**Kick-off memo: mobile machine-tending robot**

Contract machining shops run many CNC machines on small batches and can't staff them at night. They want a collaborative six-axis arm on a battery vehicle that carries workpieces in magazines from machine to machine. We plan 100 a year.

**Work**
- The magazines exist: 230 × 60 × 120 mm, up to 2.5 kg. On top, in the middle, is a flange 26 mm along the magazine, 30 mm across it and 2.5 mm thick, on a stem 12 mm wide and 15 mm high.
- Carry at least six, secure over sills and in a hard stop.
- Payload 5 kg at the tool flange, tool included. Flange to ISO 9409-1-50-4-M6.
- Set a magazine down with its centre 650 mm out from the vehicle's side, at 900 to 1,000 mm above the floor. Machine nests accept ±1 mm; expect the vehicle to park only within about 10 mm.

**Vehicle**
- At most 1,300 mm long, 850 mm wide and 280 kg, with everything fitted and the arm folded. It turns on the spot in a 1.5 m aisle.
- 1 m/s on level floors; ramps of 5%, sills of 10 mm.
- It stands free while the arm works; customers won't drill their floors.
- 48 V, six hours on a charge, charging without staff. Two people change the battery without lifting gear.

**Surroundings**
- Coolant mist and swarf; the arm to IP54.
- People walk past, without fences: ISO 10218, ISO/TS 15066 and ISO 3691-4 apply. The arm must not drop when power fails.

We have machining, sheet metal, welding, wiring and final assembly in house. Our usual suppliers cover forging, extrusion, all common kinds of casting, plastics and rubber moulding, printing, gear cutting, springs, circuit boards, plating and painting.

# The design

## What a magazine asks of the arm

The magazine takes 2.5 kg of the 5 kg payload and leaves 2.5 kg for the tool. I take an upper arm of 425 mm, a forearm of 392 mm and a wrist offset of 109 mm.

At a nest 1,000 mm high, flange down, wrist 1 stands 377 mm above the shoulder. The arm then reaches √(817² − 377²) + 109 = 834 mm, or 844 mm with its 132 mm sideways offset. The grip lies 174 mm further out and the base axis 225 mm inside the vehicle's side, so a magazine's centre gets 793 mm out.

## Four choices that set the layout

| Question | Taken | Alternative | Why it loses |
|---|---|---|---|
| Arm's place | rear of the deck, one rack at the front, one along the far side | middle of the deck | The front rack's bottom tier would need a span of about 95 mm between shoulder and wrist; the elbow, folded to 160°, stops at 146 mm. With the wrist reversed, its housing runs into the tier above |
| Joint sizes | three | the large joint everywhere | Each wrist drive gains 3.3 kg, which adds 83 N m at the shoulder: 218 N m against 150 |
| Drive wheels | on sprung swing arms | fixed to the frame | Front castors on a 10 mm sill lift the middle by 5 mm, and fixed wheels leave the floor |
| Tool cable | outside, in a 30 mm hose | through the joints | It is 12 mm thick; the joints' bore is 10.7 mm |

A rack has four tiers at 183 mm pitch, so six magazines need two racks. Together they hold eight.

## Torque, axis by axis

The link masses are estimates. Stretched level, the shoulder carries 12·0.21 + 4·0.68 + 3.6·0.87 + 0.3·0.93 + 5·1.03 = 13.8 kg m, or 135 N m. The elbow carries 5.8 kg m.

| Axis | Static need | Motor × 100 × 0.75 | Rated / peak | Brake at output |
|---|---|---|---|---|
| Base | none on a level floor | 157 N m | 150 / 240 | 450 N m |
| Shoulder | 135 N m | 157 N m | 150 / 240 | 450 N m |
| Elbow | 57 N m | 90 N m | 87 / 157 | 200 N m |
| Wrists 1 to 3 | up to 16 N m | 30 N m | 30 / 54 | 50 N m |

Each joint holds a frameless motor, a 100:1 strain wave reducer with a crossed roller bearing for the link's moment, and a brake that closes by springs. The reducer's supplier must confirm the rated and peak loads.

Links meet in spigots with radial screws. At the forearm's root the elbow's brake, at 200 N m, loads the worst of twelve M4 with 2·200/(12·0.04) = 833 N, about 95 MPa. The wrists' six M3 would see 330 MPa there. The forearm tube, 75 mm across with a 4.5 mm wall, sees only 200,000/16,600 = 12 MPa.

## Holding and placing a magazine

The flange hangs in 3 mm grooves in two fingers, so its weight doesn't depend on friction. Lead-ins at 45° gather a flange that lies 2.75 mm high or low. The fingers are 80 mm long, which keeps the gripper's body 21 mm in front of the rack.

Each shelf has a pocket 3 mm deep with 1 mm of play. A padded hold-down presses on every magazine; one electric cylinder per rack lifts its four by 40 mm.

A station on the near edge squares a magazine between fences 61 mm apart, and two pushers centre it lengthwise. The arm then grips it from a known place. A wrist camera reads a tag on the machine to correct the parking error.

## Rolling and standing free

Two 150 mm wheels drive, and four castors carry the corners. The suspension spring presses with 260 N, which is 260·275/150 = 477 N at the wheel. The wheel moves 150·sin 4.5° = 11.8 mm each way; the crest of a 5% ramp asks about 9 mm. At 900°/s the vehicle does 1.18 m/s. With eight magazines on board, a 5% ramp pulls 250·9.81·0.05 = 123 N, against 24/0.075 = 320 N rated at each wheel. The tyres need a grip of 123/(2·477) = 0.13 for it.

With the arm stretched over the near side and the castors turned inward, the tipping moment is about 112 N m. The vehicle's weight holds 200·9.81·0.173 = 339 N m. The sprung wheels take 165 N m of that before the far one reaches its droop stop, so the vehicle can rock before it tips. The controller limits the arm's acceleration, but if power fails in mid-swing, the shoulder's brake can pass on 450 N m, more than the weight holds. With people walking past, the vehicle must therefore get jacks before release that lift it off all its wheels when parked. Set outside the castors and 270 mm from the centre line, they let the weight hold 200·9.81·0.27 = 530 N m. Their mounting, drive, supply and interlock still have to be worked out. A turning castor sweeps out to 300 mm from the centre line, so the jacks have to stand between the corner posts and the end shells, where the base plate and the end ribs are in their way. From 30 mm above the floor they need at least 30 + 11.8 = 42 mm of stroke to lift the drooping drive wheels too. With the loaded vehicle's weight on two of them, each bears 250·9.81/2 = 1,226 N. The arm may move only while all four bear. Their feet must also grip against the base's brake, which can pass on 450 N m about the vertical; on its wheels the parked vehicle bears 130 N m. The model that follows doesn't have them yet.

## Pieces and processes at 100 a year

| Pieces | Material | Process | What it asks of the shape |
|---|---|---|---|
| Housings, elbow, foot, arm tubes | aluminium A356 | sand cast, machined | walls of 4 to 5 mm, thicker in the foot; a housing's seats step down from one side, for one chucking |
| Caps, hose clamps, camera hood | PA12 | sintered | no mould to pay off, so undercuts are free |
| Output flanges, bearing plates | aluminium 6061 | turned | pilot and spigot in one chucking |
| Joint shafts | steel C45 | turned, ground | a bearing seat on either side of the rotor |
| Bands; gaskets | NBR; foam | moulded; laser-cut | bands stretch over the screws |
| Frame | steel S235 | sawn tube and laser-cut plate, welded | one tube section, 38.1 × 3 mm |
| Body panels | steel S235, 1.52 mm | laser-cut, ends rolled | the end shells bend about upright axes only |
| Rack walls; shelves | aluminium 5052; 6061 | folded; laser-cut and milled | shelves screwed in through square bars |
| Swing arms | aluminium 6061, 31.75 mm | milled from plate | motor seat and pivot bored in one set-up |
| Rod guides, spring seats, nest block | acetal | sawn, turned or milled | plain sections |

Bought: motors, reducers, brakes, encoders, gripper, camera, cylinders, gearmotors, wheels, castors, battery, controllers, lidar and safety scanners.

## Power, stop circuit and cables

The battery holds 48 V × 50 Ah = 2,400 Wh. Shutting down at 10% leaves 360 W on average over six hours. Computer, sensors and other 24 V loads take about 100 W.

Four stop buttons, two bumpers and two scanners feed a two-channel safety controller. The motors brake the joints; after 0.5 s the contactors cut motors and brakes. Logic and encoders stay on, so no joint loses its position. The deck's cylinders are limited to 140 N for a trapped hand.

Inside the arm, two power cores and a bus cable run from drive board to drive board through the joints' wire tubes. Charging contacts at the rear are live only at the dock.

## Building and servicing it

The frame is welded, drilled and coated, then takes wheels and castors, electrics and battery, end shells and deck. The arm follows from the foot outward, with each joint built beforehand; then come tool, racks, station and side panels.

Each joint's cap comes off with three screws and bares a drive board. End panels hang in keyholes behind one thumb screw.

The 26 kg battery slides out through the side hatch. Pegs under keeper bars stop it tipping over its 390 mm draw, until both grips stand outside.

## Check against the brief

| Target | Verdict |
|---|---|
| 5 kg, ISO flange | flange met; 5 kg not shown yet: 135 of 150 N m at the shoulder leaves only a tenth on estimated masses; the links are to be weighed and the reducers' ratings confirmed, or the shoulder needs a stronger drive |
| 650 mm out at 900 to 1,000 mm | met: 793 mm at the worse height |
| Six magazines, secure | met in number: eight; holding in a hard stop and the paths into the side rack's lower tiers to be tested |
| ±1 mm at the nest | to be tested; the station's fences leave ±0.5 mm |
| 1,300 × 850 mm | met: about 1,180 mm over the rear cable, 758 mm over the hung pendant and far hook |
| Turn in a 1.5 m aisle | met: about 1,320 mm circle, arm folded |
| 280 kg | met by estimate, 230 kg without the jacks; to be weighed with them |
| 1 m/s, 5% ramps | met on a dry floor: 1.18 m/s, and 123 N of pull at a grip of 0.13; grip on coolant to be tested |
| 10 mm sills | wheel travel met: 11.8 mm; starting against a square sill isn't shown: the front castors ask about 0.65·750 = 490 N, a grip of 0.5 at the drive wheels. Stronger springs or larger castors are to be worked out, then tested |
| Standing free | missed: the weight holds the vehicle with the arm at rest, but rocking and hard stops of the arm are not safe without the jacks, which are still to be worked out and then tested |
| 48 V, six hours | voltage met; six hours to be tested against 360 W |
| Charging without staff | provided; docking to be tested |
| Battery change by two people | met: 26 kg, with two grips |
| IP54 arm | to be tested; rubber lips run across the joints' 1 mm gaps |
| Vehicle in mist and swarf | open: the fan's grille and the air inlet have 6 mm slots and no filter yet, and the hatch has an open window and a 5 mm gap round it; filters, a window cover and a seal are needed before release |
| Safety standards | not shown: risk assessment and the stop circuit's performance level to be worked out, stopping distances and contact forces to be tested |
| No drop without power | met: every brake exceeds its static load |
| 100 a year | met: no piece needs a die-casting or injection mould |

Weak spots: the shoulder has only a tenth in hand at full stretch. The joints have no hard stops, so the controller alone protects the outside hose from being wound up. Before release each joint needs a stop or a safety-rated limit to its range.

design.py (build123d, millimetres) builds the pieces and their assembly, and ends with product, the parts list, where each made piece names the folder of its shop programs. Its other words: bodies: what moves as one, the first standing still; joins: how the copies of a body hold; joints: a tree, each at 0 in the pose drawn; stops: copies that meet at the end of a range; couples: gears, screws, belts and cables; rolls: how it runs on the floor; springs: their two ends; cables: drawn only; order: each copy with the way it comes from, and how far; show: about six seconds of the product at work; along: threaded on before the wire is fixed; bends: pressed aside as the other moves; yearly: how many are made in a year; spec: the ratings, loads, sizes and flows of such a product; drives: what moves each axis; tools: tool points with their payload; tolerances: datums, sizes and fits that matter, by piece. Part 1 of 6:

FILE: design.py
"""Mobile machine-tending robot: a differential-drive vehicle with a six-axis collaborative arm, two magazine racks and a centring station."""

import math
from collections import defaultdict
from functools import cache
from typing import NamedTuple

from build123d import *


# ---------------------------------------------------------------- stock and threads
SHEET, RACK_SHEET, RIB, PLATE, THICK_PLATE, DECK_T = 1.52, 1.9, 3.04, 6.35, 9.53, 12.7
TUBE, TUBE_WALL = 38.1, 3
PITCH = {2.5: 0.45, 3: 0.5, 4: 0.7, 5: 0.8, 6: 1, 8: 1.25, 16: 1.5, 22: 1.5, 25: 1.5}
CLEARANCE = {2.5: 2.9, 3: 3.4, 4: 4.5, 5: 5.5, 6: 6.6, 8: 9}
SLIP, BOND, PRESS, RUN = 0.04, 0.05, 0.02, 0.2  # on the diameter: spigots, bonded seats, press fits, gaps inside bought units
BEARING_GRIP, BEARING_PLAY, MOUTH_PLAY = 0.012, 0.02, 0.12  # on the diameter: a ball bearing's turning ring (k5, N6), its standing ring (H7), and spigots in their mouths
LEAD_IN = 0.5
DECK_CHAMFER, BRUSHED_EDGE = 0.5, 0.3  # cut edges are broken before the coat: the deck's on the mill, those of large sheets by brushing, which isn't drawn
SUNK = 0.4  # countersunk heads lie this far under the surface
CLINCH = {3: (4.2, 6.3, 1.5), 5: (6.4, 8.7, 2), 6: (8.7, 11, 4)}  # self-clinching nuts: shank, body and its height
RIVET_NUT, RIVET_HEAD = {5: (7, 12), 6: (9, 14)}, 1.2  # countersunk rivet nuts: shank and length
UP, DOWN, AHEAD, ASTERN, LEFT, RIGHT = (0, 0, 1), (0, 0, -1), (1, 0, 0), (-1, 0, 0), (0, 1, 0), (0, -1, 0)


# ---------------------------------------------------------------- arm
class Mouth(NamedTuple):
    """The socket that takes a spigot; radial screws hold the two together, under a rubber band."""
    r: float
    seat: float
    bore: float
    depth: float
    m: float
    screw: float
    count: int


LARGE_MOUTH = Mouth(r=79, seat=78, bore=72, depth=11, m=4, screw=12, count=10)
MIDDLE_MOUTH = Mouth(r=62, seat=61, bore=55.5, depth=11, m=4, screw=12, count=8)
SMALL_MOUTH = Mouth(r=45.5, seat=44.5, bore=40, depth=9, m=3, screw=10, count=6)
FOREARM_MOUTH = SMALL_MOUTH._replace(depth=14, m=4, screw=12, count=12)  # the forearm's root bears the elbow's whole moment
BAND_T, BAND_STRETCH, BAND_GRIP, MOUTH_SHOULDER, JOINT_GAP = 2, 0.021, 1.2, 4, 1
LIP_LEN, LIP_ROOT, LIP_TIP = JOINT_GAP + 0.3, 1.2, 0.9  # a seal band's greased lip runs on the face across the gap


class Skin(NamedTuple):
    """A drum about z with its output at +front and a rounded end at -back; a neck leaves it along +x."""
    r: float
    front: float
    back: float
    corner: float
    rim: float
    mouth: Mouth
    reach: float
    blend: float
    wall: float
    lugs: tuple
    edge: float = 0  # where the cap runs out flat on the neck, its edge is cut square at this height


CAP_SLANT, CROWN, CAP_WALL, CAP_GAP = 19, 6, 2.5, 1
GASKET_T, CAP_STOP_D = 1.5, 4.6  # closed-cell foam, squeezed by a third when the cap's stops land
LUG_D, LUG_DEPTH, CAP_M, CAP_SEAT, CAP_SCREW = 10, 11, 2.5, 2.5, 8
LARGE_SKIN = Skin(r=83, front=81, back=83, corner=54, rim=24, mouth=LARGE_MOUTH, reach=95, blend=14, wall=5, lugs=((-75, 0), (14, 66), (14, -66)), edge=1)
MIDDLE_SKIN = Skin(r=64, front=78, back=73, corner=37, rim=24, mouth=MIDDLE_MOUTH, reach=82, blend=12, wall=4.5, lugs=((-57, 0), (8, 52), (8, -52)))
ELBOW_SKIN = Skin(r=64, front=75, back=73, corner=37, rim=24, mouth=FOREARM_MOUTH, reach=87, blend=16, wall=4.5, lugs=((-57, 0), (8, 52), (8, -52)))
SMALL_SKIN = Skin(r=47, front=50, back=76, corner=28, rim=32, mouth=SMALL_MOUTH, reach=58, blend=10, wall=4, lugs=((-41, 0), (6, 39.5), (6, -39.5)))


class Bearing(NamedTuple):
    name: str
    bore: float
    d: float
    width: float
    inner: float
    outer: float


B6701, B6803, B6805 = Bearing("6701", 12, 18, 4, 13.9, 16.2), Bearing("6803", 17, 26, 5, 19.9, 23), Bearing("6805", 25, 37, 7, 28.8, 33)


class Joint(NamedTuple):
    """What one size of joint hides, along its axis from the output face inward. All of it is"""
    name: str
    skin: Skin
    out: Mouth
    gear: int
    gear_d: float
    gear_len: float
    gear_flange: float
    nose_d: float
    gear_pcd: float
    gear_m: float
    gear_screw: float
    gear_count: int
    ring_d: float
    ring_len: float
    pilot_d: float
    out_pcd: float
    out_m: float
    out_screw: float
    out_count: int
    flange_t: float
    shoulder_t: float
    stator_d: float
    stator_bore: float
    stator_len: float
    rotor_bore: float
    bearing: Bearing
    brake_d: float
    brake_len: float
    brake_screw: float
    phase_d: float

    z_gear = property(lambda j: j.skin.front - j.gear_len)
    z_wave = property(lambda j: j.z_gear + GEAR_STAND_OFF)
    plate_t = property(lambda j: j.bearing.width + PLATE_LIP)
    z_shoulder = property(lambda j: j.z_gear - j.plate_t)
    z_front = property(lambda j: j.z_shoulder - PRELOAD_T)
    z_stator = property(lambda j: j.z_shoulder - END_TURNS - j.stator_len)
    z_web = property(lambda j: j.z_stator - END_TURNS)
    z_pad = property(lambda j: j.z_web - j.bearing.width - WEB_LIP)
    z_brake = property(lambda j: j.z_pad - j.brake_len)
    z_board = property(lambda j: j.z_brake - PILLAR)
    z_disc = property(lambda j: j.z_board + ENCODER_GAP)
    z_slot = property(lambda j: j.z_stator + 1 - LEAD_SLOT[1] / 2)
    z_tube_end = property(lambda j: j.z_board - BOARD_T - ENCODER_GAP - ENCODER_T - ENCODER_HUB)
    wave_bore = property(lambda j: j.bearing.bore - 1)
    hub_bore = property(lambda j: j.bearing.bore - 0.2)
    sleeve_r = property(lambda j: j.stator_d / 2 + j.skin.wall + 0.5)


LARGE = Joint("Large", LARGE_SKIN, LARGE_MOUTH, gear=32, gear_d=142, gear_len=48, gear_flange=12, nose_d=118, gear_pcd=130, gear_m=5, gear_screw=30, gear_count=8,
              ring_d=96, ring_len=18, pilot_d=48, out_pcd=78, out_m=6, out_screw=16, out_count=8, flange_t=6, shoulder_t=18,
              stator_d=110, stator_bore=70, stator_len=30, rotor_bore=28, bearing=B6805, brake_d=80, brake_len=20, brake_screw=25, phase_d=2.4)
MIDDLE = Joint("Middle", MIDDLE_SKIN, MIDDLE_MOUTH, gear=25, gear_d=110, gear_len=42, gear_flange=10, nose_d=90, gear_pcd=100, gear_m=4, gear_screw=25, gear_count=8,
               ring_d=72, ring_len=16, pilot_d=36, out_pcd=58, out_m=5, out_screw=16, out_count=6, flange_t=6, shoulder_t=15,
               stator_d=85, stator_bore=52, stator_len=26, rotor_bore=28, bearing=B6805, brake_d=68, brake_len=18, brake_screw=25, phase_d=2.4)
SMALL = Joint("Small", SMALL_SKIN, SMALL_MOUTH, gear=17, gear_d=79, gear_len=28, gear_flange=8, nose_d=63, gear_pcd=71, gear_m=3, gear_screw=20, gear_count=6,
              ring_d=50, ring_len=11, pilot_d=24, out_pcd=38, out_m=4, out_screw=12, out_count=6, flange_t=5, shoulder_t=12,
              stator_d=60, stator_bore=36, stator_len=18, rotor_bore=19.8, bearing=B6803, brake_d=65, brake_len=14, brake_screw=20, phase_d=1.6)
GEAR_RATIO = 100
PLATE_LIP, WEB_LIP, END_TURNS, PILOT_LEN, WAVE_LEN, PAD_H, AIR_GAP = 1.5, 2, 3, 2, 11, 1.5, 0.5
PLATE_PLAY, PLATE_BAND = 0.01, 0.025  # on the diameter: the bearing plate's rim in the gear's H7 seat, and its tolerance; it centres the wave generator
RACEWAY = 0.4
GEAR_DOWEL, GEAR_DOWEL_DEPTH, DOWEL_FLOAT = 3, 8, 1  # an m6 dowel, pressed down to the floor of the H7 hole in the gear's output ring, and its room along the flange's slot
GEAR_STAND_OFF = 1  # wave generator and flexspline run so far clear of the bearing plate
PRELOAD_T = 2  # a wave spring's work height; it presses harder than the wave generator pulls
SHAFT_BORE, SHAFT_END_D, SHAFT_END_Z, SHAFT_FLAT = 13, 15.5, (1, 6), 0.6  # the shaft's end lies so far inside the brake
WIRE_TUBE_D, WIRE_TUBE_BORE, WIRE_TUBE_SEAT_D, WIRE_TUBE_EDGE = 11.97, 10.7, 12, 0.3  # the harness's ring lugs and bus plug pass the bore
BRAKE_PCD, BRAKE_TURN, BRAKE_HUB_D = 48, 50, 30
LEAD_SLOT, LEAD_SLOT_IN = (13.5, 6.35), 8  # from the stator's rear end turns toward the neck; the motor's plug, 12 x 5.2, passes it
BOARD_D, BOARD_T, BOARD_HOLE_D, BOARD_PCD, BOARD_SCREW_D, PILLAR = 66, 1.6, 13, 57, 3.2, 7
# The board's terminals and plugs: radius and angle in the housing, and height with the lead on
BOARD_PLUGS = {"plus": (26.3, 52, 7), "return": (26.3, 128, 7), "motor": (27.5, 90, 16), "tube": (27, 246, 8), "neck": (27, 296, 8), "brake": (27.5, 222, 10)}
TERMINAL_HOLES = {"plus": 4.3, "return": 3.2}  # for the tips of the terminals' screws
# Nonius discs of 32 pole pairs: with poles 1.28 wide, the field dies out before it reaches the other disc's sensor
ENCODER_D, ENCODER_T, ENCODER_GAP, ENCODER_TRACK_R, ENCODER_RIM, ENCODER_NECK_D = 30, 2, 1.3, 11.24, 1, 22
ENCODER_HUB, ENCODER_HUB_D, HUB_SLIT, HUB_SCREW_Y, HUB_SCREW_SEAT, HUB_TURN = 6, 24, 0.8, 8.6, 3.5, 40  # the output disc's clamp, turned so that a key passes between the plugs
SINK_W, SINK_Y, SINK_T, SINK_GAP, SINK_PITCH = 22.225, (17, 41, 56), 3.5, 3, 11  # the large joints' heat bridge: tip, heel and back
SINK_PAD, SINK_PAD_DENT = (22, 8, 3.5), (18, 6.3, 1.2)

UPPER_ARM, FOREARM, FLANGE_REACH = 425, 392, 105
UPPER_LEN = UPPER_ARM - LARGE_SKIN.reach - MIDDLE_SKIN.reach
FORE_LEN = FOREARM - ELBOW_SKIN.reach - SMALL_SKIN.reach
UPPER_R, FORE_R, LINK_WALL, COLLAR_R, COLLAR_H = 50, 37.5, 4.5, 81, 16
FOOT_R, FOOT_RIM, FOOT_H, FOOT_BORE_R, FOOT_PCD, FOOT_SEAT, SCALLOP_D, FOOT_DOWEL_R = 122, 18, 76, 92, 212, 14, 26, 110
MOUNT_W, MOUNT_CORNER, MOUNT_T, MOUNT_PITCH, CABLE_WAY_D = 260, 58, 22, (96, 120), 24
ARM_X, ARM_Y = -368, -80
ARM_YAW, FOREARM_RISE, WRIST_RISE, TOOL_TURN = -33, 35, 25, 10
FLANGE_D, FLANGE_PCD, FLANGE_BORE, FLANGE_BORE_DEPTH, FLANGE_DOWEL = 63, 50, 31.5, 6, 6  # ISO 9409-1-50-4-M6
FLANGE_LEN = FLANGE_REACH - SMALL_SKIN.front - JOINT_GAP
GLOW_FROM, GLOW_LEN, GLOW_SEAT_R, GLOW_SEAT_END, LED_T, LED_W, FLANGE_ROOM = 12, 24, 38, 40, 2.5, 10, 34
LED_Z = GLOW_FROM + GLOW_LEN / 2
LED_SLOT_W, LED_SLOT_X = 10, 33  # open to the seat's end: the LED ring slides on with its lead in it, and the bus plug, 8 x 3.2, passes it
HOSE_D, CLAMP_W, CLAMP_T, CLAMP_GAP, CLAMP_EAR, STRAP_EAR_T, EYE_EAR_T, CLAMP_PILOT_D = 30, 18, 5, 3, 12, 6, 11, 3.4
UPPER_CLAMP_AT, UPPER_CLAMP_TURN, FORE_CLAMPS_AT = 138, 220, ((35, 125), (180, 150))

# ---------------------------------------------------------------- the work
# It carries parts in magazines of up to 2.5 kg, each with a flange on a stem in the middle of its top. Fingers, shelves and station are sized to them
MAGAZINE, MAGAZINE_R, MAGAZINE_PLAY = (230, 60, 120), 5, 1
GRIP_W, GRIP_LEN, GRIP_T, STEM_H = 26, 30, 2.5, 15  # the stem is 12 wide

# ---------------------------------------------------------------- tool: x along the fingers, z out of the flange
TOOL_T, CENTRING_LEN = 7.94, 12
TOOL_OUTLINE = ((-58, -90), (40, -90), (58, -72), (92, -72), (102, -30), (102, 0), (180, 0), (180, 16), (92, 16), (92, 46), (52, 46), (52, 37), (24, 37), (24, 84), (-16, 84), (-16, 37), (-64, 37), (-64, 98), (-84, 98), (-110, 60), (-110, 37), (-58, 0))
TOOL_CABLE_WAYS = ((90, -26), (138, 8))
HOOD_X, HOOD_Y, HOOD_H, HOOD_WALL, HOOD_R = (-60, 48), (40, 128), 66, 2.5, 12
HOOD_RIM = 1  # what the black cover leaves in sight of the hood's edge
CAMERA_AT, CAMERA_W, CAMERA_LEN, LENS_D, CAMERA_PITCH = (4, 66), 29, 36, 30, 20
SPACER_D, SPACER_LEN, SPACERS_AT = 8, 60, ((-11, 47), (19, 47))
RING_LIGHT_D, RING_LIGHT_Z, RING_LIGHT_T, LENS_NOSE, DIFFUSER_T = 84, TOOL_T + SPACER_LEN, 13, 10, 2
GRIPPER_X, GRIPPER_Y, GRIPPER_W, GRIPPER_T, GRIPPER_PITCH = (48, 108), -44, 72, 24, 36
JAW_SPREAD, JAW_STROKE, JAW_W, JAW_LEN = 24, 10, 14, 22
PINION_D, RACK_X = 6, (-16, -12)
FINGER_ROOT, FINGER_LEN, FINGER_W, FINGER_T, FINGER_HEAD, FINGER_NOTCH, JAW_Z = 1, 80, 15.875, 10, (18, 15.875), (8, 5), (-20, -10)
GROOVE_Z, GROOVE_W, GROOVE_DEPTH, GROOVE_LEN, GROOVE_END_R = 4, GRIP_T + 0.5, 4.5, GRIP_LEN + 4, 12.5  # the magazine's flange hangs in the fingers' grooves
GROOVE_LEAD_IN = 2.5  # at 45 degrees on both flanks: it gathers a flange that lies 2.75 high or low, while the arm yields upright
JAW_SCREW_X, JAW_DOWELS_X, JAW_DOWEL = 12, (5.5, 18.5), 3  # the dowels take the grip's moment
SENSOR_AT, SENSOR_SIZE, SENSOR_SCREWS_X = (156, 8), (46, 20, 16), (152, 172)
HOSE_END, JUNCTION_W, JUNCTION_H, GLAND_M = (70, 26), 32, 50, 25
GUARD_X, GUARD_Y, GUARD_DEPTH, GUARD_TOP, GUARD_FOOT, GUARD_BEND_R = (-55, 31), -65, 49, 24, 60, 4
GUARD_SCREWS, RANGE_AT, RANGE_PITCH = ((-44, -82), (20, -82)), (-12, -30), 48
PROBES_AT, PROBE_D, PROBE_LEN = ((-100, 52), (-76, 88)), 9.525, 68

# ---------------------------------------------------------------- vehicle
HALF_WIDTH, NOSE_X, SEAM_X, CORNER_R, BOW_ANGLE, CORNER_FLAT = 305, 550, 440, 30, 11.5, 4
BOW_R = (HALF_WIDTH - CORNER_R * (1 - math.sin(math.radians(BOW_ANGLE)))) / math.sin(math.radians(BOW_ANGLE)) - CORNER_FLAT / math.tan(math.radians(BOW_ANGLE))
CORNER_X = NOSE_X - BOW_R * (1 - math.cos(math.radians(BOW_ANGLE))) - CORNER_FLAT * math.sin(math.radians(BOW_ANGLE)) - CORNER_R * math.cos(math.radians(BOW_ANGLE))
DECK_Z, SKIRT_Z, SKIRT_TOP, SLOT_Z, BAND_Z, SLOT_X, SEAM = 680, 30, 127, 512, 556, 239, 1
UNDER_DECK, INSIDE_Y = DECK_Z - DECK_T, HALF_WIDTH - SHEET
LOW_SLOT_Z, SCANNER_NOTCH_W = (69, 99), 72
BASE_Z, BASE_HALF_LEN = 160, 480
BASE_TOP, RAIL_Z, POST_Y = BASE_Z + PLATE, UNDER_DECK - TUBE, INSIDE_Y - TUBE / 2
POST_X, POST_FOOT_Z, BAY_X, RAIL_END_X, CROSS_X = 416, 90, (-187, 137), 470, 430
RIB_X, RIB_SCREWS, TAIL_SCREWS, FLOOR_SCREWS_Y = 445, ((464, -200), (464, 200)), ((464, -150), (464, 150)), (-180, 180)
PANEL_SCREW_Z, REAR_SCREW_Z, FRONT_SCREW_Z, PANEL_LAP = 116, 531, 489, 22
STRIP_Z, SOCKET_AT, SOCKET_SIZE, SOCKET_PITCH = (600, 665), (16, 617), (58, 28, 14), 44
HOOK_AT, HOOK_PLATE, HOOK_REACH, HOOK_PRONG_D = (268, 614), (58, 26, 3), 40, 8
HATCH_X, HATCH_Z, HATCH_GAP, HATCH_R, HATCH_SCREW_Z = (-215, 162), (203, 520), 5, 8, (221, 480)
WINDOW_X, WINDOW_TOP, NOTCH_Z, NOTCH_LEN = (-58, 8), 344, (235, 345), 46
COVER_AT, COVER_SIZE, COVER_PITCH = (-25, 463), (136, 44), (112, 24)
LEVER_PIVOT, LEVER_R, LEVER_SWING, LEVER_W, LEVER_BOW, KNOB_NECK_D, KNOB_D = (-151, 262), 248, (-4, 25), 20, 62, 8, 20
DETENT_D, DETENT_H, DETENT_BITE, DETENT_ANGLE = 10, 4, 1, 1.5  # the lever's tip squeezes past a rubber buffer just before it is down
BUTTON_HOLE_D, STOP_AT, RESET_AT, BEZEL_D, BUTTON_D = 22.3, (467, 456), (-269, 352), 44, 33
END_PANEL_Y, END_PANEL_Z, THUMB_AT, THUMB_D = 222, (203, 477), (180, 345), 24
END_STUD_Y, END_STUD_Z, SERVICE_OPENING = 208, (217, 449), (330, 226)
HANGER_NECK, HANGER_HEAD, HANGER_LEN, KEYHOLE_PLAY, PANEL_LIFT = 7, 12, 8.5, 2, 12  # an end panel hangs in keyholes, and its thumb screw keeps it down
KEY_AT, RELEASES_AT, SERVICE_AT = (180, 540), ((120, 540), (60, 540)), (251, 345)  # on the rear shell
CHARGE_X, CHARGE_Y, CHARGE_W, CHARGE_H, CHARGE_DROP = (488, 560), 158, 90, 32, 6  # above the rear scanner's plane, within the bumper's reach
LIGHT_Y, LIGHT_Z, LIGHT_SIZE = 158, 134, (176, 30)
BUMPER_Y, BUMPER_Z, BUMPER_OUT, BUMPER_SCREWS_Y, BUMPER_LEAD_Y = 272, (31, 62), 26, (-200, 0, 200), 60
SCANNER_X, SCANNER_W, SCANNER_H, SCANNER_HOOD_H, SCANNER_PITCH = 518, 60, 66, 30, 40
SCANNER_DISPLAY, SCANNER_DISPLAY_Z = (28, 32), -26
LIDAR_X, LIDAR_W, LIDAR_HEAD_D, LIDAR_PITCH = 486, 84, 58, 70
FAN_AT, FAN_W, FAN_T, FAN_PITCH, FAN_WIRE = (-300, 470), 120, 25, 105, 1.6
DECK_TAIL_Y, DECK_SCREWS_X, MAT_T, MAT_X, MAT_INSET, HOSE_START = 235, (-380, -20, 400), 1.5, -212, 9, (-505, 45)
DECK_CABLE_WAY, GROMMET_WALL, CORD_GRIP_AT, CORD_GRIP_M = (-230, -210), 1, (-234, -246), 16
DECK_GLAND_H, DECK_CABLE_D, DECK_CABLES_Y = 26, 5, (-4.5, 4.5)

WHEEL_D, WHEEL_W, TRACK, HUB_PCD = 150, 50, 480, 36
SWING_T, SWING_Y, PIVOT_X, SPRING_X, TAIL_H, SWING_RANGE, HORN_X = 31.75, 194, 150, -125, 26, (-4.5, 4.5), -20  # 12 mm each way at the wheel, for sills of 10 and ramps of 5%
MOTOR_PILOT_D, MOTOR_PCD, MOTOR_FLANGE_D, SWING_BOSS_D, PIN_D, PIN_BUSH_D, PIN_BUSH_LEN = 60, 76, 88, 92, 12, 14, 12
SIDE_PLAY, PIVOT_BOSS_D, SPRING_D, SPRING_WIRE, SPRING_FREE, SPRING_COILS = 0.5, 40, 46, 4, 110, 6  # 5.9 N/mm, 260 N as it stands
SEAT_T, SEAT_H, SEAT_BORE, STOP_WASHER = 3, 10, 14, (24, 8.4, 2)  # the spring's two seats, and the ISO 7093 washer that ends the droop
WHEEL_WELL = (64, WHEEL_W + 6)
SPRING_LEN = BASE_Z - WHEEL_D / 2 - TAIL_H / 2 - 2 * SEAT_T
CASTOR_AT, CASTOR_D, CASTOR_W, CASTOR_TRAIL, CASTOR_PITCH, CASTOR_PLATE_T = (320, 205), 125, 32, 32, (80, 60), 4
CASTOR_PAD, CASTOR_Z, BOSS_D = (110, 90), BASE_Z - THICK_PLATE, 15.875
BATTERY_AT, BATTERY_SIZE, BATTERY_RAILS_X, BATTERY_RAIL_Y = (-25, 20), (260, 420, 200), (-85, 35), (-298, 265)
BATTERY_EARS_T = (7, 3)  # only the thin, far ear goes under the hooks
BATTERY_DRAW, BATTERY_KEEL, KEEL_RAMP = 390, (36, 8, 10), 24  # drawn so far, its grips stand outside the vehicle and its keel meets the stop
BATTERY_STOP, BATTERY_STOP_Y, BATTERY_STOP_PITCH = (72, 25.4, 34.925), -283, 52
PEG_D, PEG_LEN, PEG_AT, PEG_PLAY = 16, 11, (15, 32), 2.5  # at the battery's far corners, from its back and its sole; they run under the keepers
KEEPER_HALF, KEEPER_H, KEEPER_RAMP = 290, 32, (30, 12)
BATTERY_HANDLE, BATTERY_GRIP, BATTERY_GRIP_Z = (160, 45, 12), (15, 110, 30), 168
SIDE_GUIDE_LEN, SIDE_GUIDE_H, SIDE_GUIDE_FLARE, SIDE_GUIDE_PLAY = 440, 58, (35, 15), 1  # the flare's length and angle
DIN_AT, DIN_LEN, DIN_W, DIN_H, DIN_SCREWS = (290, -115), 330, 35, 7.5, (-158, 158)  # 35 mm rail to EN 60715
EAR, EAR_T = 14, 2  # the mounting ears of boxed units
# Boxed units on the base plate: size, places
UNITS = {"Arm controller": ((170, 330, 240), [(-303, 60)]), "Braking resistor": ((60, 100, 30), [(-330, -200)]), "Wheel drive": ((50, 120, 150), [(195, -170), (195, 170)]),
         "Converter": ((60, 120, 110), [(195, 0)]), "Computer": ((70, 190, 150), [(350, 145)]), "Router": ((40, 100, 80), [(272, 185)]),
         "Return block": ((30, 110, 40), [(378, -195)]), "Distribution block": ((30, 110, 50), [(378, -42)]), "Deck hub": ((36, 50, 30), [(250, 80)]),
         "Fuse block": ((30, 120, 45), [(415, -130)]), "Charge contactor": ((36, 70, 60), [(418, 110)])}
# Switchgear along the rail: width, places
SWITCHGEAR = {"Branch fuse": (18, [-142, -122, 143]), "Fuse": (27, [-97]), "Main relay": (36, [-63]), "Contactor": (45, [-20, 27]), "Safety controller": (80, [93])}

# ---------------------------------------------------------------- racks and station; a rack's x points to its back wall
RACK_W, RACK_DEPTH, RACK_H, TIER, TIERS, RACK_BEND_R = 310, 90, 670, 183, 4, 2
RACKS = ((395, 0, 0), (77, 235, 90))
RACK_WINDOW_Y, RACK_WINDOW_Z, SIDE_WINDOW_X = 128, (120, 187), (-28, 16)
VENT_Z, VENT_PITCH, VENT_W, VENT_ROWS, VENT_Y, VENT_SLOPE = 25, 16, 7, 6, (-122, 122), 1.3
PERFORATION, PERFORATION_PITCH = (13, 7), 19
UPRIGHT, UPRIGHT_H, UPRIGHT_X = 12.7, 560, (-38, 32)
SHELF_HALF, SHELF_SCREWS_Y = RACK_W / 2 - RACK_SHEET - UPRIGHT, (-128, 128)
POCKET, POCKET_DEPTH, POCKET_LEAD_IN = (MAGAZINE[1] + MAGAZINE_PLAY, MAGAZINE[0] + MAGAZINE_PLAY), 3, 1  # keeps a magazine in its place on a shelf
GATE_Y, GATE_D, GATE_Z, GATE_LEN, GATE_STROKE, GATE_LIFTS = -182, 12.7, 116, 578, 40, (0, 40)
HOLDER_LEN, HOLDER_W, HOLDER_T, HOLDER_Z, HOLDER_TAIL = 112, 22.225, 9.525, 129, 16
HOLDER_PAD = (20, 20, 8)  # each is squeezed 2.35 by its magazine, so that all four tiers are held
GUIDE_LEN, GUIDE_W, GUIDE_T, GUIDE_Z, GUIDE_PITCH = 90, 44.45, 9.525, 565, 40
LIFT_W, LIFT_H, DRIVER_AT, DRIVER_SIZE = 44, 110, (-52, -191), (22, 36, 196)
LIFT_CAP_H, LIFT_BARREL_D, TIE_ROD_D, TIE_ROD_PITCH, LIFT_PORT_PITCH, DRIVER_PORT_Z = 16, 36, 5, 33, 22, 150
DRIVER_GLAND_AT, DRIVER_LEAD_Z = (-100, DRIVER_AT[1]), 56  # each driver's lead goes down through the deck beside it, out of the tool's way
STATION_Y, RISER_LEN, RISER_W, RISER_T, PUSHERS_X, PUSHER_H, PUSHER_STROKE, PUSHER_PITCH = -250, 130, 50.8, 22.225, (-138, 276), 40, 50, (100, 32)
PUSHER_NOSE, PUSHER_GROOVE, PUSHER_GROOVE_Z, PUSHER_PORTS_X, PORT_D, PORT_H = 11, 3, 28, (-36, 30), 10, 12  # its plate, a sensor groove in each side, and two sockets on top
NEST_X, NEST_LEN, NEST_W, BLOCK_LEN, BLOCK_T, NEST_PITCH = 69, 244, 76.2, 110, 16, 70
BLOCK_FLOOR, FENCE_LEAD_IN, NEST_PAD_LEN = 7, 6, 63  # the block's two fences square a magazine across, and the pushers centre it lengthwise
PENDANT_AT, PENDANT_LEN, PENDANT_D, PENDANT_END_D = (-10, -140), 330, 92, 106
HANGER_POCKET, HANGER_CATCH = (36, 14), (3, 6)  # in the pendant's back: the hook's prongs go in, and their heads catch in its recess


# ---------------------------------------------------------------- features
class Bore(NamedTuple):
    """A hole from a point on the surface. m: the thread's size; sink: the countersink's diameter."""
    at: tuple
    along: tuple
    d: float
    depth: float
    through: bool = True
    m: float = 0
    sink: float = 0
    reamed: bool = False


def clear(at, along, m, depth, sunk=False):
    return Bore(tuple(at), tuple(along), CLEARANCE[m], depth, sink=2.24 * m + 2 * SUNK if sunk else 0)


def tapped(at, along, m, depth, through=False):
    return Bore(tuple(at), tuple(along), m, depth, through, m)


def clinched(at, along, m, depth):
    return Bore(tuple(at), tuple(along), CLINCH[m][0], depth)


def tap_drill(m):
    return round(m - PITCH[m] + 0.001, 2 if m < 3 else 1)


def drill_depth(hole):
    """The depth of the full diameter of a blind hole."""
    return hole.depth + (3 * PITCH[hole.m] if hole.m else 1 if hole.reamed else 0)


def polar(r, angle):
    return r * math.cos(math.radians(angle)), r * math.sin(math.radians(angle))


def circle_of(pcd, count, start=0):
    return [polar(pcd / 2, start + 360 * k / count) for k in range(count)]


def grid_of(pitch, at=(0, 0)):
    return [(at[0] + i * pitch[0] / 2, at[1] + k * pitch[1] / 2) for i in (-1, 1) for k in (-1, 1)]


def moved_holes(place, holes):
    return [h._replace(at=tuple(point(place, *h.at)), along=tuple(way(place, h.along))) for h in holes]


def point(frame, x=0, y=0, z=0):
    return (frame * Pos(x, y, z)).position


def way(frame, direction):
    return point(frame, *direction) - frame.position


class Blend(float):
    """The radius of a rounded corner of a profile."""


def broken(profile):
    """A profile of (r, z) corners in which a third number is a chamfer, unless it is a Blend."""
    points = []
    for before, corner, after in zip(profile[-1:] + profile[:-1], profile, profile[1:] + profile[:1]):
        here = Vector(*corner[:2])
        points += [tuple(here + (Vector(*other[:2]) - here).normalized() * corner[2])[:2] for other in (before, after)] if len(corner) > 2 and not isinstance(corner[2], Blend) else [corner]
    return points


def turn(profile, mode=Mode.ADD, at=Location()):
    """Revolves an (r, z) profile about the z axis of a place."""
    plane = Plane(at * Plane.XZ.location)
    with BuildSketch(plane) as section:
        Polygon(*(corner[:2] for corner in broken(profile)), align=None)
        for r, z, radius in (corner for corner in broken(profile) if len(corner) > 2):
            fillet(section.vertices().sort_by_distance((r, z, 0))[0], radius)
    return revolve(section.sketch, Axis(plane.origin, plane.y_dir), mode=mode)


def ring(d, bore, z0, z1, mode=Mode.ADD, at=Location()):
    return turn([(bore / 2, z0), (d / 2, z0), (d / 2, z1), (bore / 2, z1)], mode, at)


def block(x, y, z, mode=Mode.ADD, radius=0):
    """A box between pairs of limits, with its upright edges rounded."""
    with BuildSketch(Plane.XY.offset(min(z))) as section:
        with Locations((sum(x) / 2, sum(y) / 2)):
            size = abs(x[1] - x[0]), abs(y[1] - y[0])
            RectangleRounded(*size, radius) if radius else Rectangle(*size)
    return extrude(section.sketch, abs(z[1] - z[0]), mode=mode)


def about(middle, size):
    return middle - size / 2, middle + size / 2


def drill(holes):
    """Cuts holes: threads plain at their major diameter, blind ones down to the drill's point."""
    cutters = []
    for h in holes:
        r, lead = h.d / 2, 0.6
        mouth = [(0, -lead), (h.sink / 2, -lead), (h.sink / 2, 0), (r, h.sink / 2 - r)] if h.sink else [(0, -lead), (r, -lead)]
        core, deep = tap_drill(h.m) / 2 if h.m else r, drill_depth(h)
        end = [(r, h.depth + lead), (0, h.depth + lead)] if h.through else [*([(r, h.depth), (core, h.depth)] if h.m else []), (core, deep), (0, deep + 0.6 * core)]
        cutters.append(turn(mouth + end, Mode.PRIVATE, Plane(h.at, z_dir=h.along).location))
    add(cutters, mode=Mode.SUBTRACT)


class Fold(NamedTuple):
    """The section of a bent sheet: a path of flats and (radius, angle) bends, with the metal on its left."""
    plane: Plane
    start: tuple
    heading: float
    runs: tuple
    t: float


def fold_line(fold, inset=0):
    """The edges of the path, or of its parallel."""
    heading, edges = fold.heading, []
    here = Vector(*fold.start) + Vector(*polar(inset, heading + 90))
    for run in fold.runs:
        if isinstance(run, tuple):
            radius = math.copysign(run[0], run[1]) - inset
            centre = here + Vector(*polar(radius, heading + 90))
            middle, end = (centre + Vector(*polar(radius, heading - 90 + run[1] * part)) for part in (0.5, 1))
            edges.append(Edge.make_three_point_arc(here, middle, end))
            heading += run[1]
        else:
            end = here + Vector(*polar(run, heading))
            edges.append(Edge.make_line(here, end))
        here = end
    return edges


def fold_up(fold, z0, z1):
    """Extrudes the section of a bent sheet."""
    outer, inner = fold_line(fold), fold_line(fold, fold.t)
    with BuildSketch(fold.plane.offset(z0)) as section:
        with BuildLine():
            add(outer + inner)
            Line(outer[0] @ 0, inner[0] @ 0)
            Line(outer[-1] @ 1, inner[-1] @ 1)
        make_face()
    return extrude(section.sketch, z1 - z0, dir=fold.plane.z_dir)


ALONG_X, ALONG_Y = Rot(0, 90, 0), Rot(-90, 0, 0)


# ---------------------------------------------------------------- arm: housings and caps
def mouth_of(skin):
    """The end face of the neck, with z pointing into it."""
    return Pos(skin.reach, 0, 0) * Rot(0, -90, 0)


def radial(mouth, r):
    return [((*polar(r, a), mouth.depth / 2 - SUNK), (*polar(-1, a), 0)) for a in (360 * (k + 0.5) / mouth.count for k in range(mouth.count))]


def mouth_holes(mouth, at):
    return moved_holes(at, [clear(p, inward, mouth.m, mouth.seat - mouth.bore, sunk=True) for p, inward in radial(mouth, mouth.seat)])


def spigot_holes(mouth, at, wall=0):
    depth = wall or mouth.screw - (mouth.seat - mouth.bore) + SUNK + 1.5 * PITCH[mouth.m] + 0.2
    return moved_holes(at, [tapped(p, inward, mouth.m, depth, through=bool(wall)) for p, inward in radial(mouth, mouth.bore)])


def cut_mouth(mouth, at, outside=150):
    """Faces a mouth, and cuts the band's seat outside it and the spigot's bore inside."""
    turn([(0, -60), (outside, -60), (outside, mouth.depth), (mouth.seat, mouth.depth), (mouth.seat, 0), (mouth.bore + LEAD_IN, 0),
          (mouth.bore, LEAD_IN), (mouth.bore, mouth.depth), (0, mouth.depth)], Mode.SUBTRACT, at)


@cache
def drum(skin, wall=0):
    """The outer body, its two open ends left long; with a wall, the room inside it."""
    r, back, extra = skin.r - wall, skin.back - wall, 30
    with BuildPart() as body:
        with BuildSketch(Plane.XZ.rotated((0, 0, 180))) as section:
            with BuildLine():
                Polyline((r, CROWN - back), (r, skin.front + extra), (0, skin.front + extra), (0, -back))
                TangentArc((0, -back), (r, CROWN - back), tangent=(1, 0))
            make_face()
            fillet(section.vertices().group_by(Axis.X)[-1].sort_by(Axis.Y)[0], skin.corner - wall)
        revolve(axis=Axis.Z)
        with BuildSketch(Plane.YZ):
            Circle(skin.mouth.r - wall)
        extrude(amount=skin.reach + extra)
        if not wall:
            fillet([e for e in body.edges(Select.NEW) if e.geom_type not in (GeomType.LINE, GeomType.CIRCLE)], skin.blend)
    return body.part


def rim_of(skin):
    """The slanted face that the cap sits on, with z pointing out of the housing."""
    return Plane((-skin.r, 0, -skin.rim), x_dir=(polar(1, CAP_SLANT)[0], 0, -polar(1, CAP_SLANT)[1]), z_dir=(-polar(1, CAP_SLANT)[1], 0, -polar(1, CAP_SLANT)[0]))


def lug_places(skin):
    return [((x + skin.r) / math.cos(math.radians(CAP_SLANT)), y) for x, y in skin.lugs]


@cache
def room(skin, wall):
    """The inside of a housing or cap, less the lugs of the cap's screws and the ring behind the mouth."""
    mouth = skin.mouth
    with BuildPart() as inside:
        add(drum(skin, wall))
        for x, y in lug_places(skin):
            ring(LUG_D, 0, -LUG_DEPTH, 40, Mode.SUBTRACT, rim_of(skin).location * Pos(x, y))
        if wall == skin.wall:
            ring(2 * mouth.r, 2 * (mouth.bore - MOUTH_SHOULDER), -40, mouth.depth + MOUTH_SHOULDER, Mode.SUBTRACT, mouth_of(skin))
    return inside.part


def lug_holes(skin):
    return moved_holes(rim_of(skin).location, [tapped((x, y, 0), DOWN, CAP_M, CAP_SCREW - CAP_SEAT - CAP_GAP + 1.2) for x, y in lug_places(skin)])


def sleeve_profile(j):
    """The metal round the axis: the gear's seat, the stator's sleeve, the web and the brake's pad."""
    z_ring, back = j.z_shoulder - j.shoulder_t, j.z_pad + PAD_H
    return [(0, j.skin.front + 40), (j.skin.r - 1, j.skin.front + 40), (j.skin.r - 1, z_ring), (j.sleeve_r, z_ring, 2), (j.sleeve_r, back, 1), (j.brake_d / 2, back), (j.brake_d / 2, j.z_pad), (0, j.z_pad)]


def seat_profile(j):
    """The bores of gear, stator and rear bearing, from the output face inward."""
    front, gear, stator, b = j.skin.front, j.gear_d / 2, j.stator_d / 2, j.bearing
    relief, z_seat = j.skin.r - j.skin.wall - 1, j.z_gear + j.gear_flange
    mouth = [(relief + LEAD_IN, front), (relief, front - LEAD_IN), (relief, z_seat + relief - gear), (gear, z_seat)]
    race = (b.d + BEARING_PLAY) / 2
    return [*mouth, (gear, j.z_shoulder), (stator + LEAD_IN, j.z_shoulder), (stator, j.z_shoulder - LEAD_IN), (stator, j.z_stator), (stator - 3, j.z_stator), (stator - 3, j.z_web),
            (race + LEAD_IN, j.z_web), (race, j.z_web - LEAD_IN), (race, j.z_web - b.width), (b.outer / 2, j.z_web - b.width), (b.outer / 2, j.z_pad)]


def gear_places(j):
    return circle_of(j.gear_pcd, j.gear_count, 180 / j.gear_count)


def gear_holes(j):
    return [tapped((x, y, j.z_shoulder), DOWN, j.gear_m, j.gear_screw - j.gear_flange - j.plate_t + 2 * PITCH[j.gear_m]) for x, y in gear_places(j)]


BRAKE_SCREWS, SINK_SCREWS = circle_of(BRAKE_PCD, 3, BRAKE_TURN), [(x, sum(SINK_Y[1:]) / 2) for x in about(0, SINK_PITCH)]
SINK_SEAT = about(0, SINK_W + 2), (SINK_Y[1] - 4, SINK_Y[2] + 1)


def web_holes(j):
    return [tapped((x, y, j.z_pad), UP, m, j.z_web - j.z_pad, through=True) for m, places in ((3, BRAKE_SCREWS), (4, SINK_SCREWS if j is LARGE else [])) for x, y in places]


def window_r(j):
    """Brake and board come in along the axis."""
    return max(j.brake_d, BOARD_D) / 2 + 1.5


@cache
def joint_room(j):
    with BuildPart() as inside:
        add(room(j.skin, j.skin.wall))
        ring(2 * window_r(j), 0, -j.skin.back - 5, j.z_pad - 1)
        turn(sleeve_profile(j), Mode.SUBTRACT)
        if j is LARGE:
            block(*SINK_SEAT, (j.z_pad, j.z_pad + PAD_H + 1), Mode.SUBTRACT)
    return inside.part


def housing(j):
    skin = j.skin
    with BuildPart() as part:
        add(drum(skin))
        add(joint_room(j), mode=Mode.SUBTRACT)
        split(bisect_by=rim_of(skin), keep=Keep.BOTTOM)
        split(bisect_by=Plane.XY.offset(skin.front), keep=Keep.BOTTOM)
        cut_mouth(skin.mouth, mouth_of(skin))
        seats = seat_profile(j)
        turn([(0, skin.front), *seats, (0, j.z_pad)], Mode.SUBTRACT)
        with BuildSketch(Plane.YZ.offset(j.sleeve_r + 1)):
            with Locations((0, j.z_slot)):
                SlotOverall(*LEAD_SLOT)
        extrude(amount=j.stator_d / 2 - LEAD_SLOT_IN - j.sleeve_r - 1, mode=Mode.SUBTRACT)
        drill([*mouth_holes(skin.mouth, mouth_of(skin)), *lug_holes(skin), *gear_holes(j), *web_holes(j)])
    return part.part


ELBOW_MOUTH_AT = Pos(0, 0, ELBOW_SKIN.front) * Rot(180, 0, 0)


@cache
def elbow_room():
    with BuildPart() as inside:
        add(room(ELBOW_SKIN, ELBOW_SKIN.wall))
        ring(2 * ELBOW_SKIN.r, 2 * (MIDDLE_MOUTH.bore - MOUTH_SHOULDER), -40, MIDDLE_MOUTH.depth + MOUTH_SHOULDER, Mode.SUBTRACT, ELBOW_MOUTH_AT)
    return inside.part


def make_elbow_casting():
    skin = ELBOW_SKIN
    with BuildPart() as part:
        add(drum(skin))
        add(elbow_room(), mode=Mode.SUBTRACT)
        split(bisect_by=rim_of(skin), keep=Keep.BOTTOM)
        cut_mouth(skin.mouth, mouth_of(skin))
        cut_mouth(MIDDLE_MOUTH, ELBOW_MOUTH_AT)
        drill([*mouth_holes(skin.mouth, mouth_of(skin)), *mouth_holes(MIDDLE_MOUTH, ELBOW_MOUTH_AT), *lug_holes(skin)])
    return part.part


def cap(skin):
    rim = rim_of(skin)
    with BuildPart() as part:
        add(drum(skin))
        split(bisect_by=rim.offset(CAP_GAP + skin.edge), keep=Keep.TOP)
        if skin.edge:
            extrude(part.faces().filter_by(rim)[0], skin.edge, dir=-rim.z_dir)
        add(room(skin, CAP_WALL), mode=Mode.SUBTRACT)
        seat, shank, head = CAP_GAP + CAP_SEAT, CLEARANCE[CAP_M] / 2, CAP_M + 0.2
        for x, y in lug_places(skin):
            ring(CAP_STOP_D, 0, 0, CAP_GAP + 0.5, at=rim.location * Pos(x, y))
            turn([(0, 0), (shank, 0), (shank, seat), (head, seat), (head, 45), (0, 45)], Mode.SUBTRACT, rim.location * Pos(x, y))
        # The counterbore opposite the neck leaves the wall at the cap's slant; half way up it is opened to the outside
        back = lug_places(skin)[0][0]
        with BuildSketch(rim.offset((back - head) / math.tan(math.radians(CAP_SLANT)) / 2)):
            SlotCenterToCenter(2 * back, 2 * head)
        extrude(amount=45, mode=Mode.SUBTRACT)
    return part.part


def gasket(skin):
    """Flat, to the outline of the cap's edge and the inside of the rim."""
    rim = rim_of(skin)
    outer, inner = (rim.to_local_coords(section(body, rim.offset(z), mode=Mode.PRIVATE).face()).moved(Pos(0, 0, -z))
                    for body, z in ((drum(skin), CAP_GAP + skin.edge), (room(skin, skin.wall), CAP_GAP)))
    with BuildPart() as part:
        with BuildSketch():
            add(outer)
            add(inner, mode=Mode.SUBTRACT)
            with Locations(*lug_places(skin)):
                Circle(CAP_STOP_D / 2 + 0.1, mode=Mode.SUBTRACT)
        extrude(amount=GASKET_T, dir=UP)
    return part.part


def band(mouth, lip):
    with BuildPart() as part:
        turn(band_profile(mouth, lip))
    return part.part


def band_profile(mouth, lip):
    bore, r = mouth.seat - min(BAND_GRIP, round(mouth.seat * BAND_STRETCH, 2)), mouth.r + 1
    edge = [(r - LIP_ROOT, 0), (r - LIP_TIP, -LIP_LEN), (r, -LIP_LEN)] if lip else [(r, 0, 0.6)]
    return [(bore, 0), *edge, (r, mouth.depth, 0.6), (bore, mouth.depth)]


# ---------------------------------------------------------------- arm: the inside of a joint
def shaft_profile(j):
    """Wave generator's seat, front bearing, rotor, collar, rear bearing, brake hub and encoder hub."""
    b, tip, rotor = (j.bearing.bore + BEARING_GRIP) / 2, j.z_wave + WAVE_LEN, (j.rotor_bore - BOND) / 2
    wave, hub, end, bore, collar = (j.wave_bore - BOND) / 2, (j.hub_bore - BOND) / 2, (SHAFT_END_D - BOND) / 2, SHAFT_BORE / 2, rotor + 1.5
    z_end, z_step = (j.z_brake + z for z in SHAFT_END_Z)
    return [(bore, tip), (wave, tip, 0.4), (wave, j.z_wave), (b, j.z_wave, 0.3), (b, j.z_front), (rotor, j.z_front, 0.3), (rotor, j.z_stator), (collar, j.z_stator),
            (collar, j.z_web + 1), (rotor, j.z_web + 1), (rotor, j.z_web), (b, j.z_web), (b, j.z_pad + 0.5), (hub, j.z_pad), (hub, z_step), (end, z_step),
            (end, z_end, 0.3), (bore, z_end)]


def shaft_flats(j):
    """The flats that drive the wave generator and the brake's hub: distance from the axis, and ends."""
    return [(j.wave_bore / 2 - SHAFT_FLAT, (j.z_wave + 0.5, j.z_wave + WAVE_LEN)), (j.hub_bore / 2 - SHAFT_FLAT, (j.z_brake + SHAFT_END_Z[1], j.z_pad - 0.5))]


def shaft(j):
    with BuildPart() as part:
        turn(shaft_profile(j))
        for x, ends in shaft_flats(j):
            block((x, x + 3), about(0, 20), ends, Mode.SUBTRACT)
    return part.part


def bearing_plate_profile(j):
    """The front bearing floats in it; a wave spring in front of its outer ring holds the shaft against the rear bearing's lip."""
    b, r, race = j.bearing, (j.gear_d - PLATE_PLAY) / 2, (j.bearing.d + BEARING_PLAY) / 2
    return [(race, -PRELOAD_T, LEAD_IN), (race + 3, -PRELOAD_T, 0.3), (race + 3, 0), (r, 0, LEAD_IN), (r, j.plate_t, LEAD_IN), (b.outer / 2, j.plate_t), (b.outer / 2, b.width), (race, b.width)]


def bearing_plate_holes(j):
    return [clear((x, y, j.plate_t), DOWN, j.gear_m, j.plate_t) for x, y in gear_places(j)]


def bearing_plate(j):
    with BuildPart() as part:
        turn(bearing_plate_profile(j))
        drill(bearing_plate_holes(j))
    return part.part


def inner_ring(bearing):
    with BuildPart() as part:
        ring(bearing.inner, bearing.bore, 0, bearing.width)
        ring(bearing.d, bearing.inner - 2 * RACEWAY, *about(bearing.width / 2, bearing.width / 3 + RUN), Mode.SUBTRACT)
    return part.part


def outer_ring(bearing):
    """With its shields, and its row of balls as one rib"""
    with BuildPart() as part:
        ring(bearing.d, bearing.inner + RUN, 0, bearing.width)
        ring(bearing.d, bearing.inner - 2 * RACEWAY + RUN, *about(bearing.width / 2, bearing.width / 3))
    return part.part


def preload_spring(bearing):
    """Drawn without its waves, as high as it sits"""
    return plain_ring(bearing.d - 2 * RUN, bearing.outer, PRELOAD_T)


def encoder_hub_profile():
    """On the shaft's end: it centres the motor's encoder disc, and holds the bearing that steadies the wire tube. z = 0 is the disc's back."""
    disc, seat, end, neck = (ENCODER_D + BOND) / 2, (B6701.d - BEARING_GRIP) / 2, SHAFT_END_D / 2, ENCODER_NECK_D / 2
    r, floor, brake_face = ENCODER_D / 2 + ENCODER_RIM, B6701.width + 0.3, PILLAR - ENCODER_GAP - ENCODER_T
    top = brake_face + SHAFT_END_Z[1]
    return [(disc, -ENCODER_RIM), (r, -ENCODER_RIM, 0.3), (r, brake_face - 0.7), (neck, brake_face - 0.7), (neck, top, 0.3), (end, top, 0.3), (end, floor), (seat, floor), (seat, 0, 0.3), (disc, 0)]


def make_encoder_hub():
    with BuildPart() as part:
        turn(encoder_hub_profile())
    return part.part


SINK_H = LARGE.brake_len + PILLAR - SINK_GAP


def heat_bridge_holes():
    return [clear((x, y, 0), DOWN, 4, SINK_H) for x, y in SINK_SCREWS]


def make_heat_bridge():
    """It reaches over the brake to the board's transistors, and leads their heat into the housing. z = 0 is its seat."""
    tip, heel, back = SINK_Y
    with BuildPart() as part:
        block(about(0, SINK_W), (heel, back), (-SINK_H, 0))
        block(about(0, SINK_W), (tip, heel), (-SINK_H, SINK_T - SINK_H))
        drill(heat_bridge_holes())
    return part.part


def pad(size):
    with BuildPart() as part:
        block(about(0, size[0]), about(0, size[1]), (-size[2], 0))
    return part.part


def dowel_place(j):
    """The pilot centres the output flange, and the dowel clocks it, so that a joint keeps its zero."""
    return polar(j.out_pcd / 2, 180 / j.out_count)


def dowel_slot(j):
    """The centres of the slot's two ends. It points away from the pilot, so the dowel bears only across it."""
    return [polar(r, 180 / j.out_count) for r in about(j.out_pcd / 2, DOWEL_FLOAT)]


def flange_profile(j):
    bore, pilot, spigot, top, pocket = WIRE_TUBE_SEAT_D / 2, (j.pilot_d - SLIP) / 2, j.out.bore - MOUTH_PLAY / 2, JOINT_GAP + j.out.depth, j.out_pcd / 2 + j.out_m + 1
    return [(bore, -PILOT_LEN, 0.3), (pilot, -PILOT_LEN, LEAD_IN), (pilot, 0), (j.ring_d / 2, 0), (j.ring_d / 2, JOINT_GAP), (spigot, JOINT_GAP, 0.3), (spigot, top, LEAD_IN),
            (pocket, top, LEAD_IN), (pocket, j.flange_t), (bore, j.flange_t, 0.3)]

def flange_holes(j):
    return [*(clear((x, y, j.flange_t), DOWN, j.out_m, j.flange_t) for x, y in circle_of(j.out_pcd, j.out_count)), *spigot_holes(j.out, Pos(0, 0, JOINT_GAP))]


def output_flange(j):
    with BuildPart() as part:
        turn(flange_profile(j))
        with BuildSketch():
            SlotCenterPoint(dowel_place(j), dowel_slot(j)[1], GEAR_DOWEL + SLIP)
        extrude(amount=j.flange_t, mode=Mode.SUBTRACT)
        drill(flange_holes(j))
    return part.part


def wire_tube_len(j):
    return j.skin.front + j.flange_t - j.z_tube_end


def wire_tube(j):
    with BuildPart() as part:
        turn([(WIRE_TUBE_BORE / 2, 0, WIRE_TUBE_EDGE), (WIRE_TUBE_D / 2, 0), (WIRE_TUBE_D / 2, wire_tube_len(j)), (WIRE_TUBE_BORE / 2, wire_tube_len(j), WIRE_TUBE_EDGE)])
    return part.part


BOARD_SCREWS = circle_of(BOARD_PCD, 3, 30)
BOARD_HOLES = [(x, -y) for x, y in BOARD_SCREWS]  # the board's top faces the cap


def make_drive_board():
    with BuildPart() as part:
        with BuildSketch():
            Circle(BOARD_D / 2)
            Circle(BOARD_HOLE_D / 2, mode=Mode.SUBTRACT)
            with Locations(*BOARD_HOLES):
                Circle(BOARD_SCREW_D / 2, mode=Mode.SUBTRACT)
            for plug, d in TERMINAL_HOLES.items():
                with Locations(polar(BOARD_PLUGS[plug][0], -BOARD_PLUGS[plug][1])):
                    Circle(d / 2, mode=Mode.SUBTRACT)
        extrude(amount=BOARD_T)
    return part.part


def gear_case(j):
    """Circular spline and the outer ring of the crossed roller bearing."""
    cup, top = j.ring_d / 2 - 2 + RUN / 2, j.gear_len - JOINT_GAP
    with BuildPart() as part:
        turn([(cup, 0), ((j.gear_d - SLIP) / 2, 0, LEAD_IN), ((j.gear_d - SLIP) / 2, j.gear_flange), (j.nose_d / 2, j.gear_flange), (j.nose_d / 2, top),
              ((j.ring_d + RUN) / 2, top), ((j.ring_d + RUN) / 2, j.gear_len - j.ring_len - RUN), (cup, j.gear_len - j.ring_len - RUN)])
        drill([clear((x, y, j.gear_flange), DOWN, j.gear_m, j.gear_flange) for x, y in gear_places(j)])
    return part.part


def flexspline_holes(j):
    return [tapped((x, y, j.gear_len), DOWN, j.out_m, j.ring_len, through=True) for x, y in circle_of(j.out_pcd, j.out_count)]


def flexspline(j):
    """The toothed cup with the inner ring of the crossed roller bearing."""
    cup, floor, top = j.ring_d / 2 - 2, j.gear_len - j.ring_len, j.gear_len
    with BuildPart() as part:
        turn([(cup - 0.8, GEAR_STAND_OFF), (cup, GEAR_STAND_OFF), (cup, floor), (j.ring_d / 2, floor), (j.ring_d / 2, top), (j.pilot_d / 2, top), (j.pilot_d / 2, top - PILOT_LEN - 0.5),
              (SHAFT_BORE / 2, top - PILOT_LEN - 0.5), (SHAFT_BORE / 2, floor), (cup - 0.8, floor)])
        drill([*(h._replace(depth=h.depth - 0.5) for h in flexspline_holes(j)), Bore((*dowel_place(j), top), DOWN, GEAR_DOWEL, GEAR_DOWEL_DEPTH, through=False)])
    return part.part


def plain_ring(d, bore, length):
    with BuildPart() as part:
        ring(d, bore, 0, length)
    return part.part


def wave_generator(j):
    with BuildPart() as part:
        ring(j.ring_d - 5.6 - RUN, j.wave_bore, 0, WAVE_LEN)
        block(about(j.wave_bore / 2, 2 * SHAFT_FLAT - BOND), about(0, 10), (1, WAVE_LEN))
    return part.part


def stator(j):
    return plain_ring(j.stator_d - BOND, j.stator_bore, j.stator_len)


def rotor(j):
    return plain_ring(j.stator_bore - 2 * AIR_GAP, j.rotor_bore, j.stator_len)


def pillar_holes(j):
    return [tapped((x, y, 0), UP, 3, 7) for x, y in BOARD_SCREWS]


def brake(j):
    """Magnet body, springs and armature, with the friction disc running inside."""
    with BuildPart() as part:
        ring(j.brake_d, BRAKE_HUB_D + RUN, 0, j.brake_len)
        ring(BRAKE_PCD - 6, 0, j.brake_len - 6 - RUN, j.brake_len - 3 + RUN, Mode.SUBTRACT)
        drill([*(clear((x, y, 0), UP, 3, j.brake_len) for x, y in BRAKE_SCREWS), *pillar_holes(j)])
    return part.part


def brake_disc(j):
    hub = SHAFT_END_Z[1] + 0.5, j.brake_len - 1
    with BuildPart() as part:
        ring(BRAKE_HUB_D, j.hub_bore, *hub)
        block(about(j.hub_bore / 2, 2 * SHAFT_FLAT - BOND), about(0, 10), hub)
        ring(BRAKE_PCD - 7, BRAKE_HUB_D - 1, j.brake_len - 6, j.brake_len - 3)
    return part.part


HUB_SCREW_AT = Pos(0, HUB_SCREW_Y, (ENCODER_HUB - HUB_SLIT) / 2) * ALONG_X
HUB_THREAD = moved_holes(HUB_SCREW_AT, [tapped((0, 0, HUB_SLIT / 2), UP, 2.5, ENCODER_HUB_D / 2 - 3, through=True)])


def make_output_encoder_ring():
    """Its slit hub lets it come off the wire tube, and the board after it."""
    r = ENCODER_HUB_D / 2
    with BuildPart() as part:
        ring(ENCODER_HUB_D, WIRE_TUBE_SEAT_D, 0, ENCODER_HUB)
        ring(ENCODER_D, WIRE_TUBE_SEAT_D, ENCODER_HUB, ENCODER_HUB + ENCODER_T)
        block(about(0, HUB_SLIT), (0, r), (0, ENCODER_HUB), Mode.SUBTRACT)
        block((-r, 0), (0, r), (ENCODER_HUB - HUB_SLIT, ENCODER_HUB), Mode.SUBTRACT)
        ring(4.7, 0, -r, -HUB_SCREW_SEAT, Mode.SUBTRACT, HUB_SCREW_AT)
        ring(CLEARANCE[2.5], 0, -HUB_SCREW_SEAT, 0, Mode.SUBTRACT, HUB_SCREW_AT)
        drill(HUB_THREAD)
    return part.part


def make_pillar():
    with BuildPart() as part:
        with BuildSketch():
            RegularPolygon(2.5, 6, major_radius=False)
        extrude(amount=PILLAR)
        ring(3, 0, -5, 0)
        ring(3, 0, PILLAR - 5.5, PILLAR, Mode.SUBTRACT)
    return part.part


# ---------------------------------------------------------------- arm: foot, links and tool flange
def foot_profile():
    m, top = LARGE_MOUTH, FOOT_H
    return [(FOOT_BORE_R, 0), (FOOT_R, 0), (FOOT_R - 1, FOOT_RIM, Blend(3)), (FOOT_R - 9, FOOT_RIM + 1, Blend(4)), (FOOT_R - 20, top - 30, Blend(6)), (LARGE_SKIN.r + 10, top - 27, Blend(4)),
            (LARGE_SKIN.r + 6, top - m.depth - 3, Blend(6)), (LARGE_SKIN.r, top - m.depth), (m.seat, top - m.depth), (m.seat, top), (m.bore, top, LEAD_IN), (m.bore, top - m.depth), (m.bore - MOUTH_SHOULDER, top - m.depth),
            (m.bore - MOUTH_SHOULDER + 1, top - m.depth - 8, Blend(6)), (FOOT_BORE_R - 1, top - 38, Blend(15))]


FOOT_BOLTS, FOOT_DOWELS, FOOT_MOUTH_AT = circle_of(FOOT_PCD, 4, 45), circle_of(2 * FOOT_DOWEL_R, 2), Pos(0, 0, FOOT_H) * Rot(180, 0, 0)


def foot_holes():
    return [*(clear((x, y, FOOT_SEAT), DOWN, 8, FOOT_SEAT) for x, y in FOOT_BOLTS), *(Bore((x, y, 0), UP, 6.1, 10, through=False) for x, y in FOOT_DOWELS), *mouth_holes(LARGE_MOUTH, FOOT_MOUTH_AT)]


def make_foot():
    with BuildPart() as part:
        turn(foot_profile())
        with BuildSketch(Plane.XY.offset(FOOT_SEAT)):
            with PolarLocations(FOOT_PCD / 2 + SCALLOP_D / 2, 4, 45):
                SlotCenterToCenter(SCALLOP_D - 4, SCALLOP_D - 4)
        extrude(amount=FOOT_H, mode=Mode.SUBTRACT)
        drill(foot_holes())
    return part.part


MOUNT_BOLTS = grid_of(MOUNT_PITCH)


def mounting_plate_holes():
    return [*(tapped((x, y, MOUNT_T), DOWN, 8, MOUNT_T, through=True) for x, y in FOOT_BOLTS), *(Bore((x, y, MOUNT_T), DOWN, 6 - PRESS, 9, through=False, reamed=True) for x, y in FOOT_DOWELS),
            *(clear((x, y, MOUNT_T), DOWN, 8, MOUNT_T) for x, y in MOUNT_BOLTS), Bore((0, 0, MOUNT_T), DOWN, CABLE_WAY_D, MOUNT_T)]


def make_mounting_plate():
    with BuildPart() as part:
        with BuildSketch() as outline:
            Rectangle(MOUNT_W, MOUNT_W)
            chamfer(outline.vertices(), MOUNT_CORNER)
            fillet(outline.vertices(), 10)
        extrude(amount=MOUNT_T)
        drill(mounting_plate_holes())
    return part.part


def spigot_end(mouth, z, outward):
    """The spigot at the end of a link, from its shoulder to its end face."""
    r = mouth.bore - MOUTH_PLAY / 2
    return [(r, z), (r, z + outward * (mouth.depth - 0.5), LEAD_IN)]
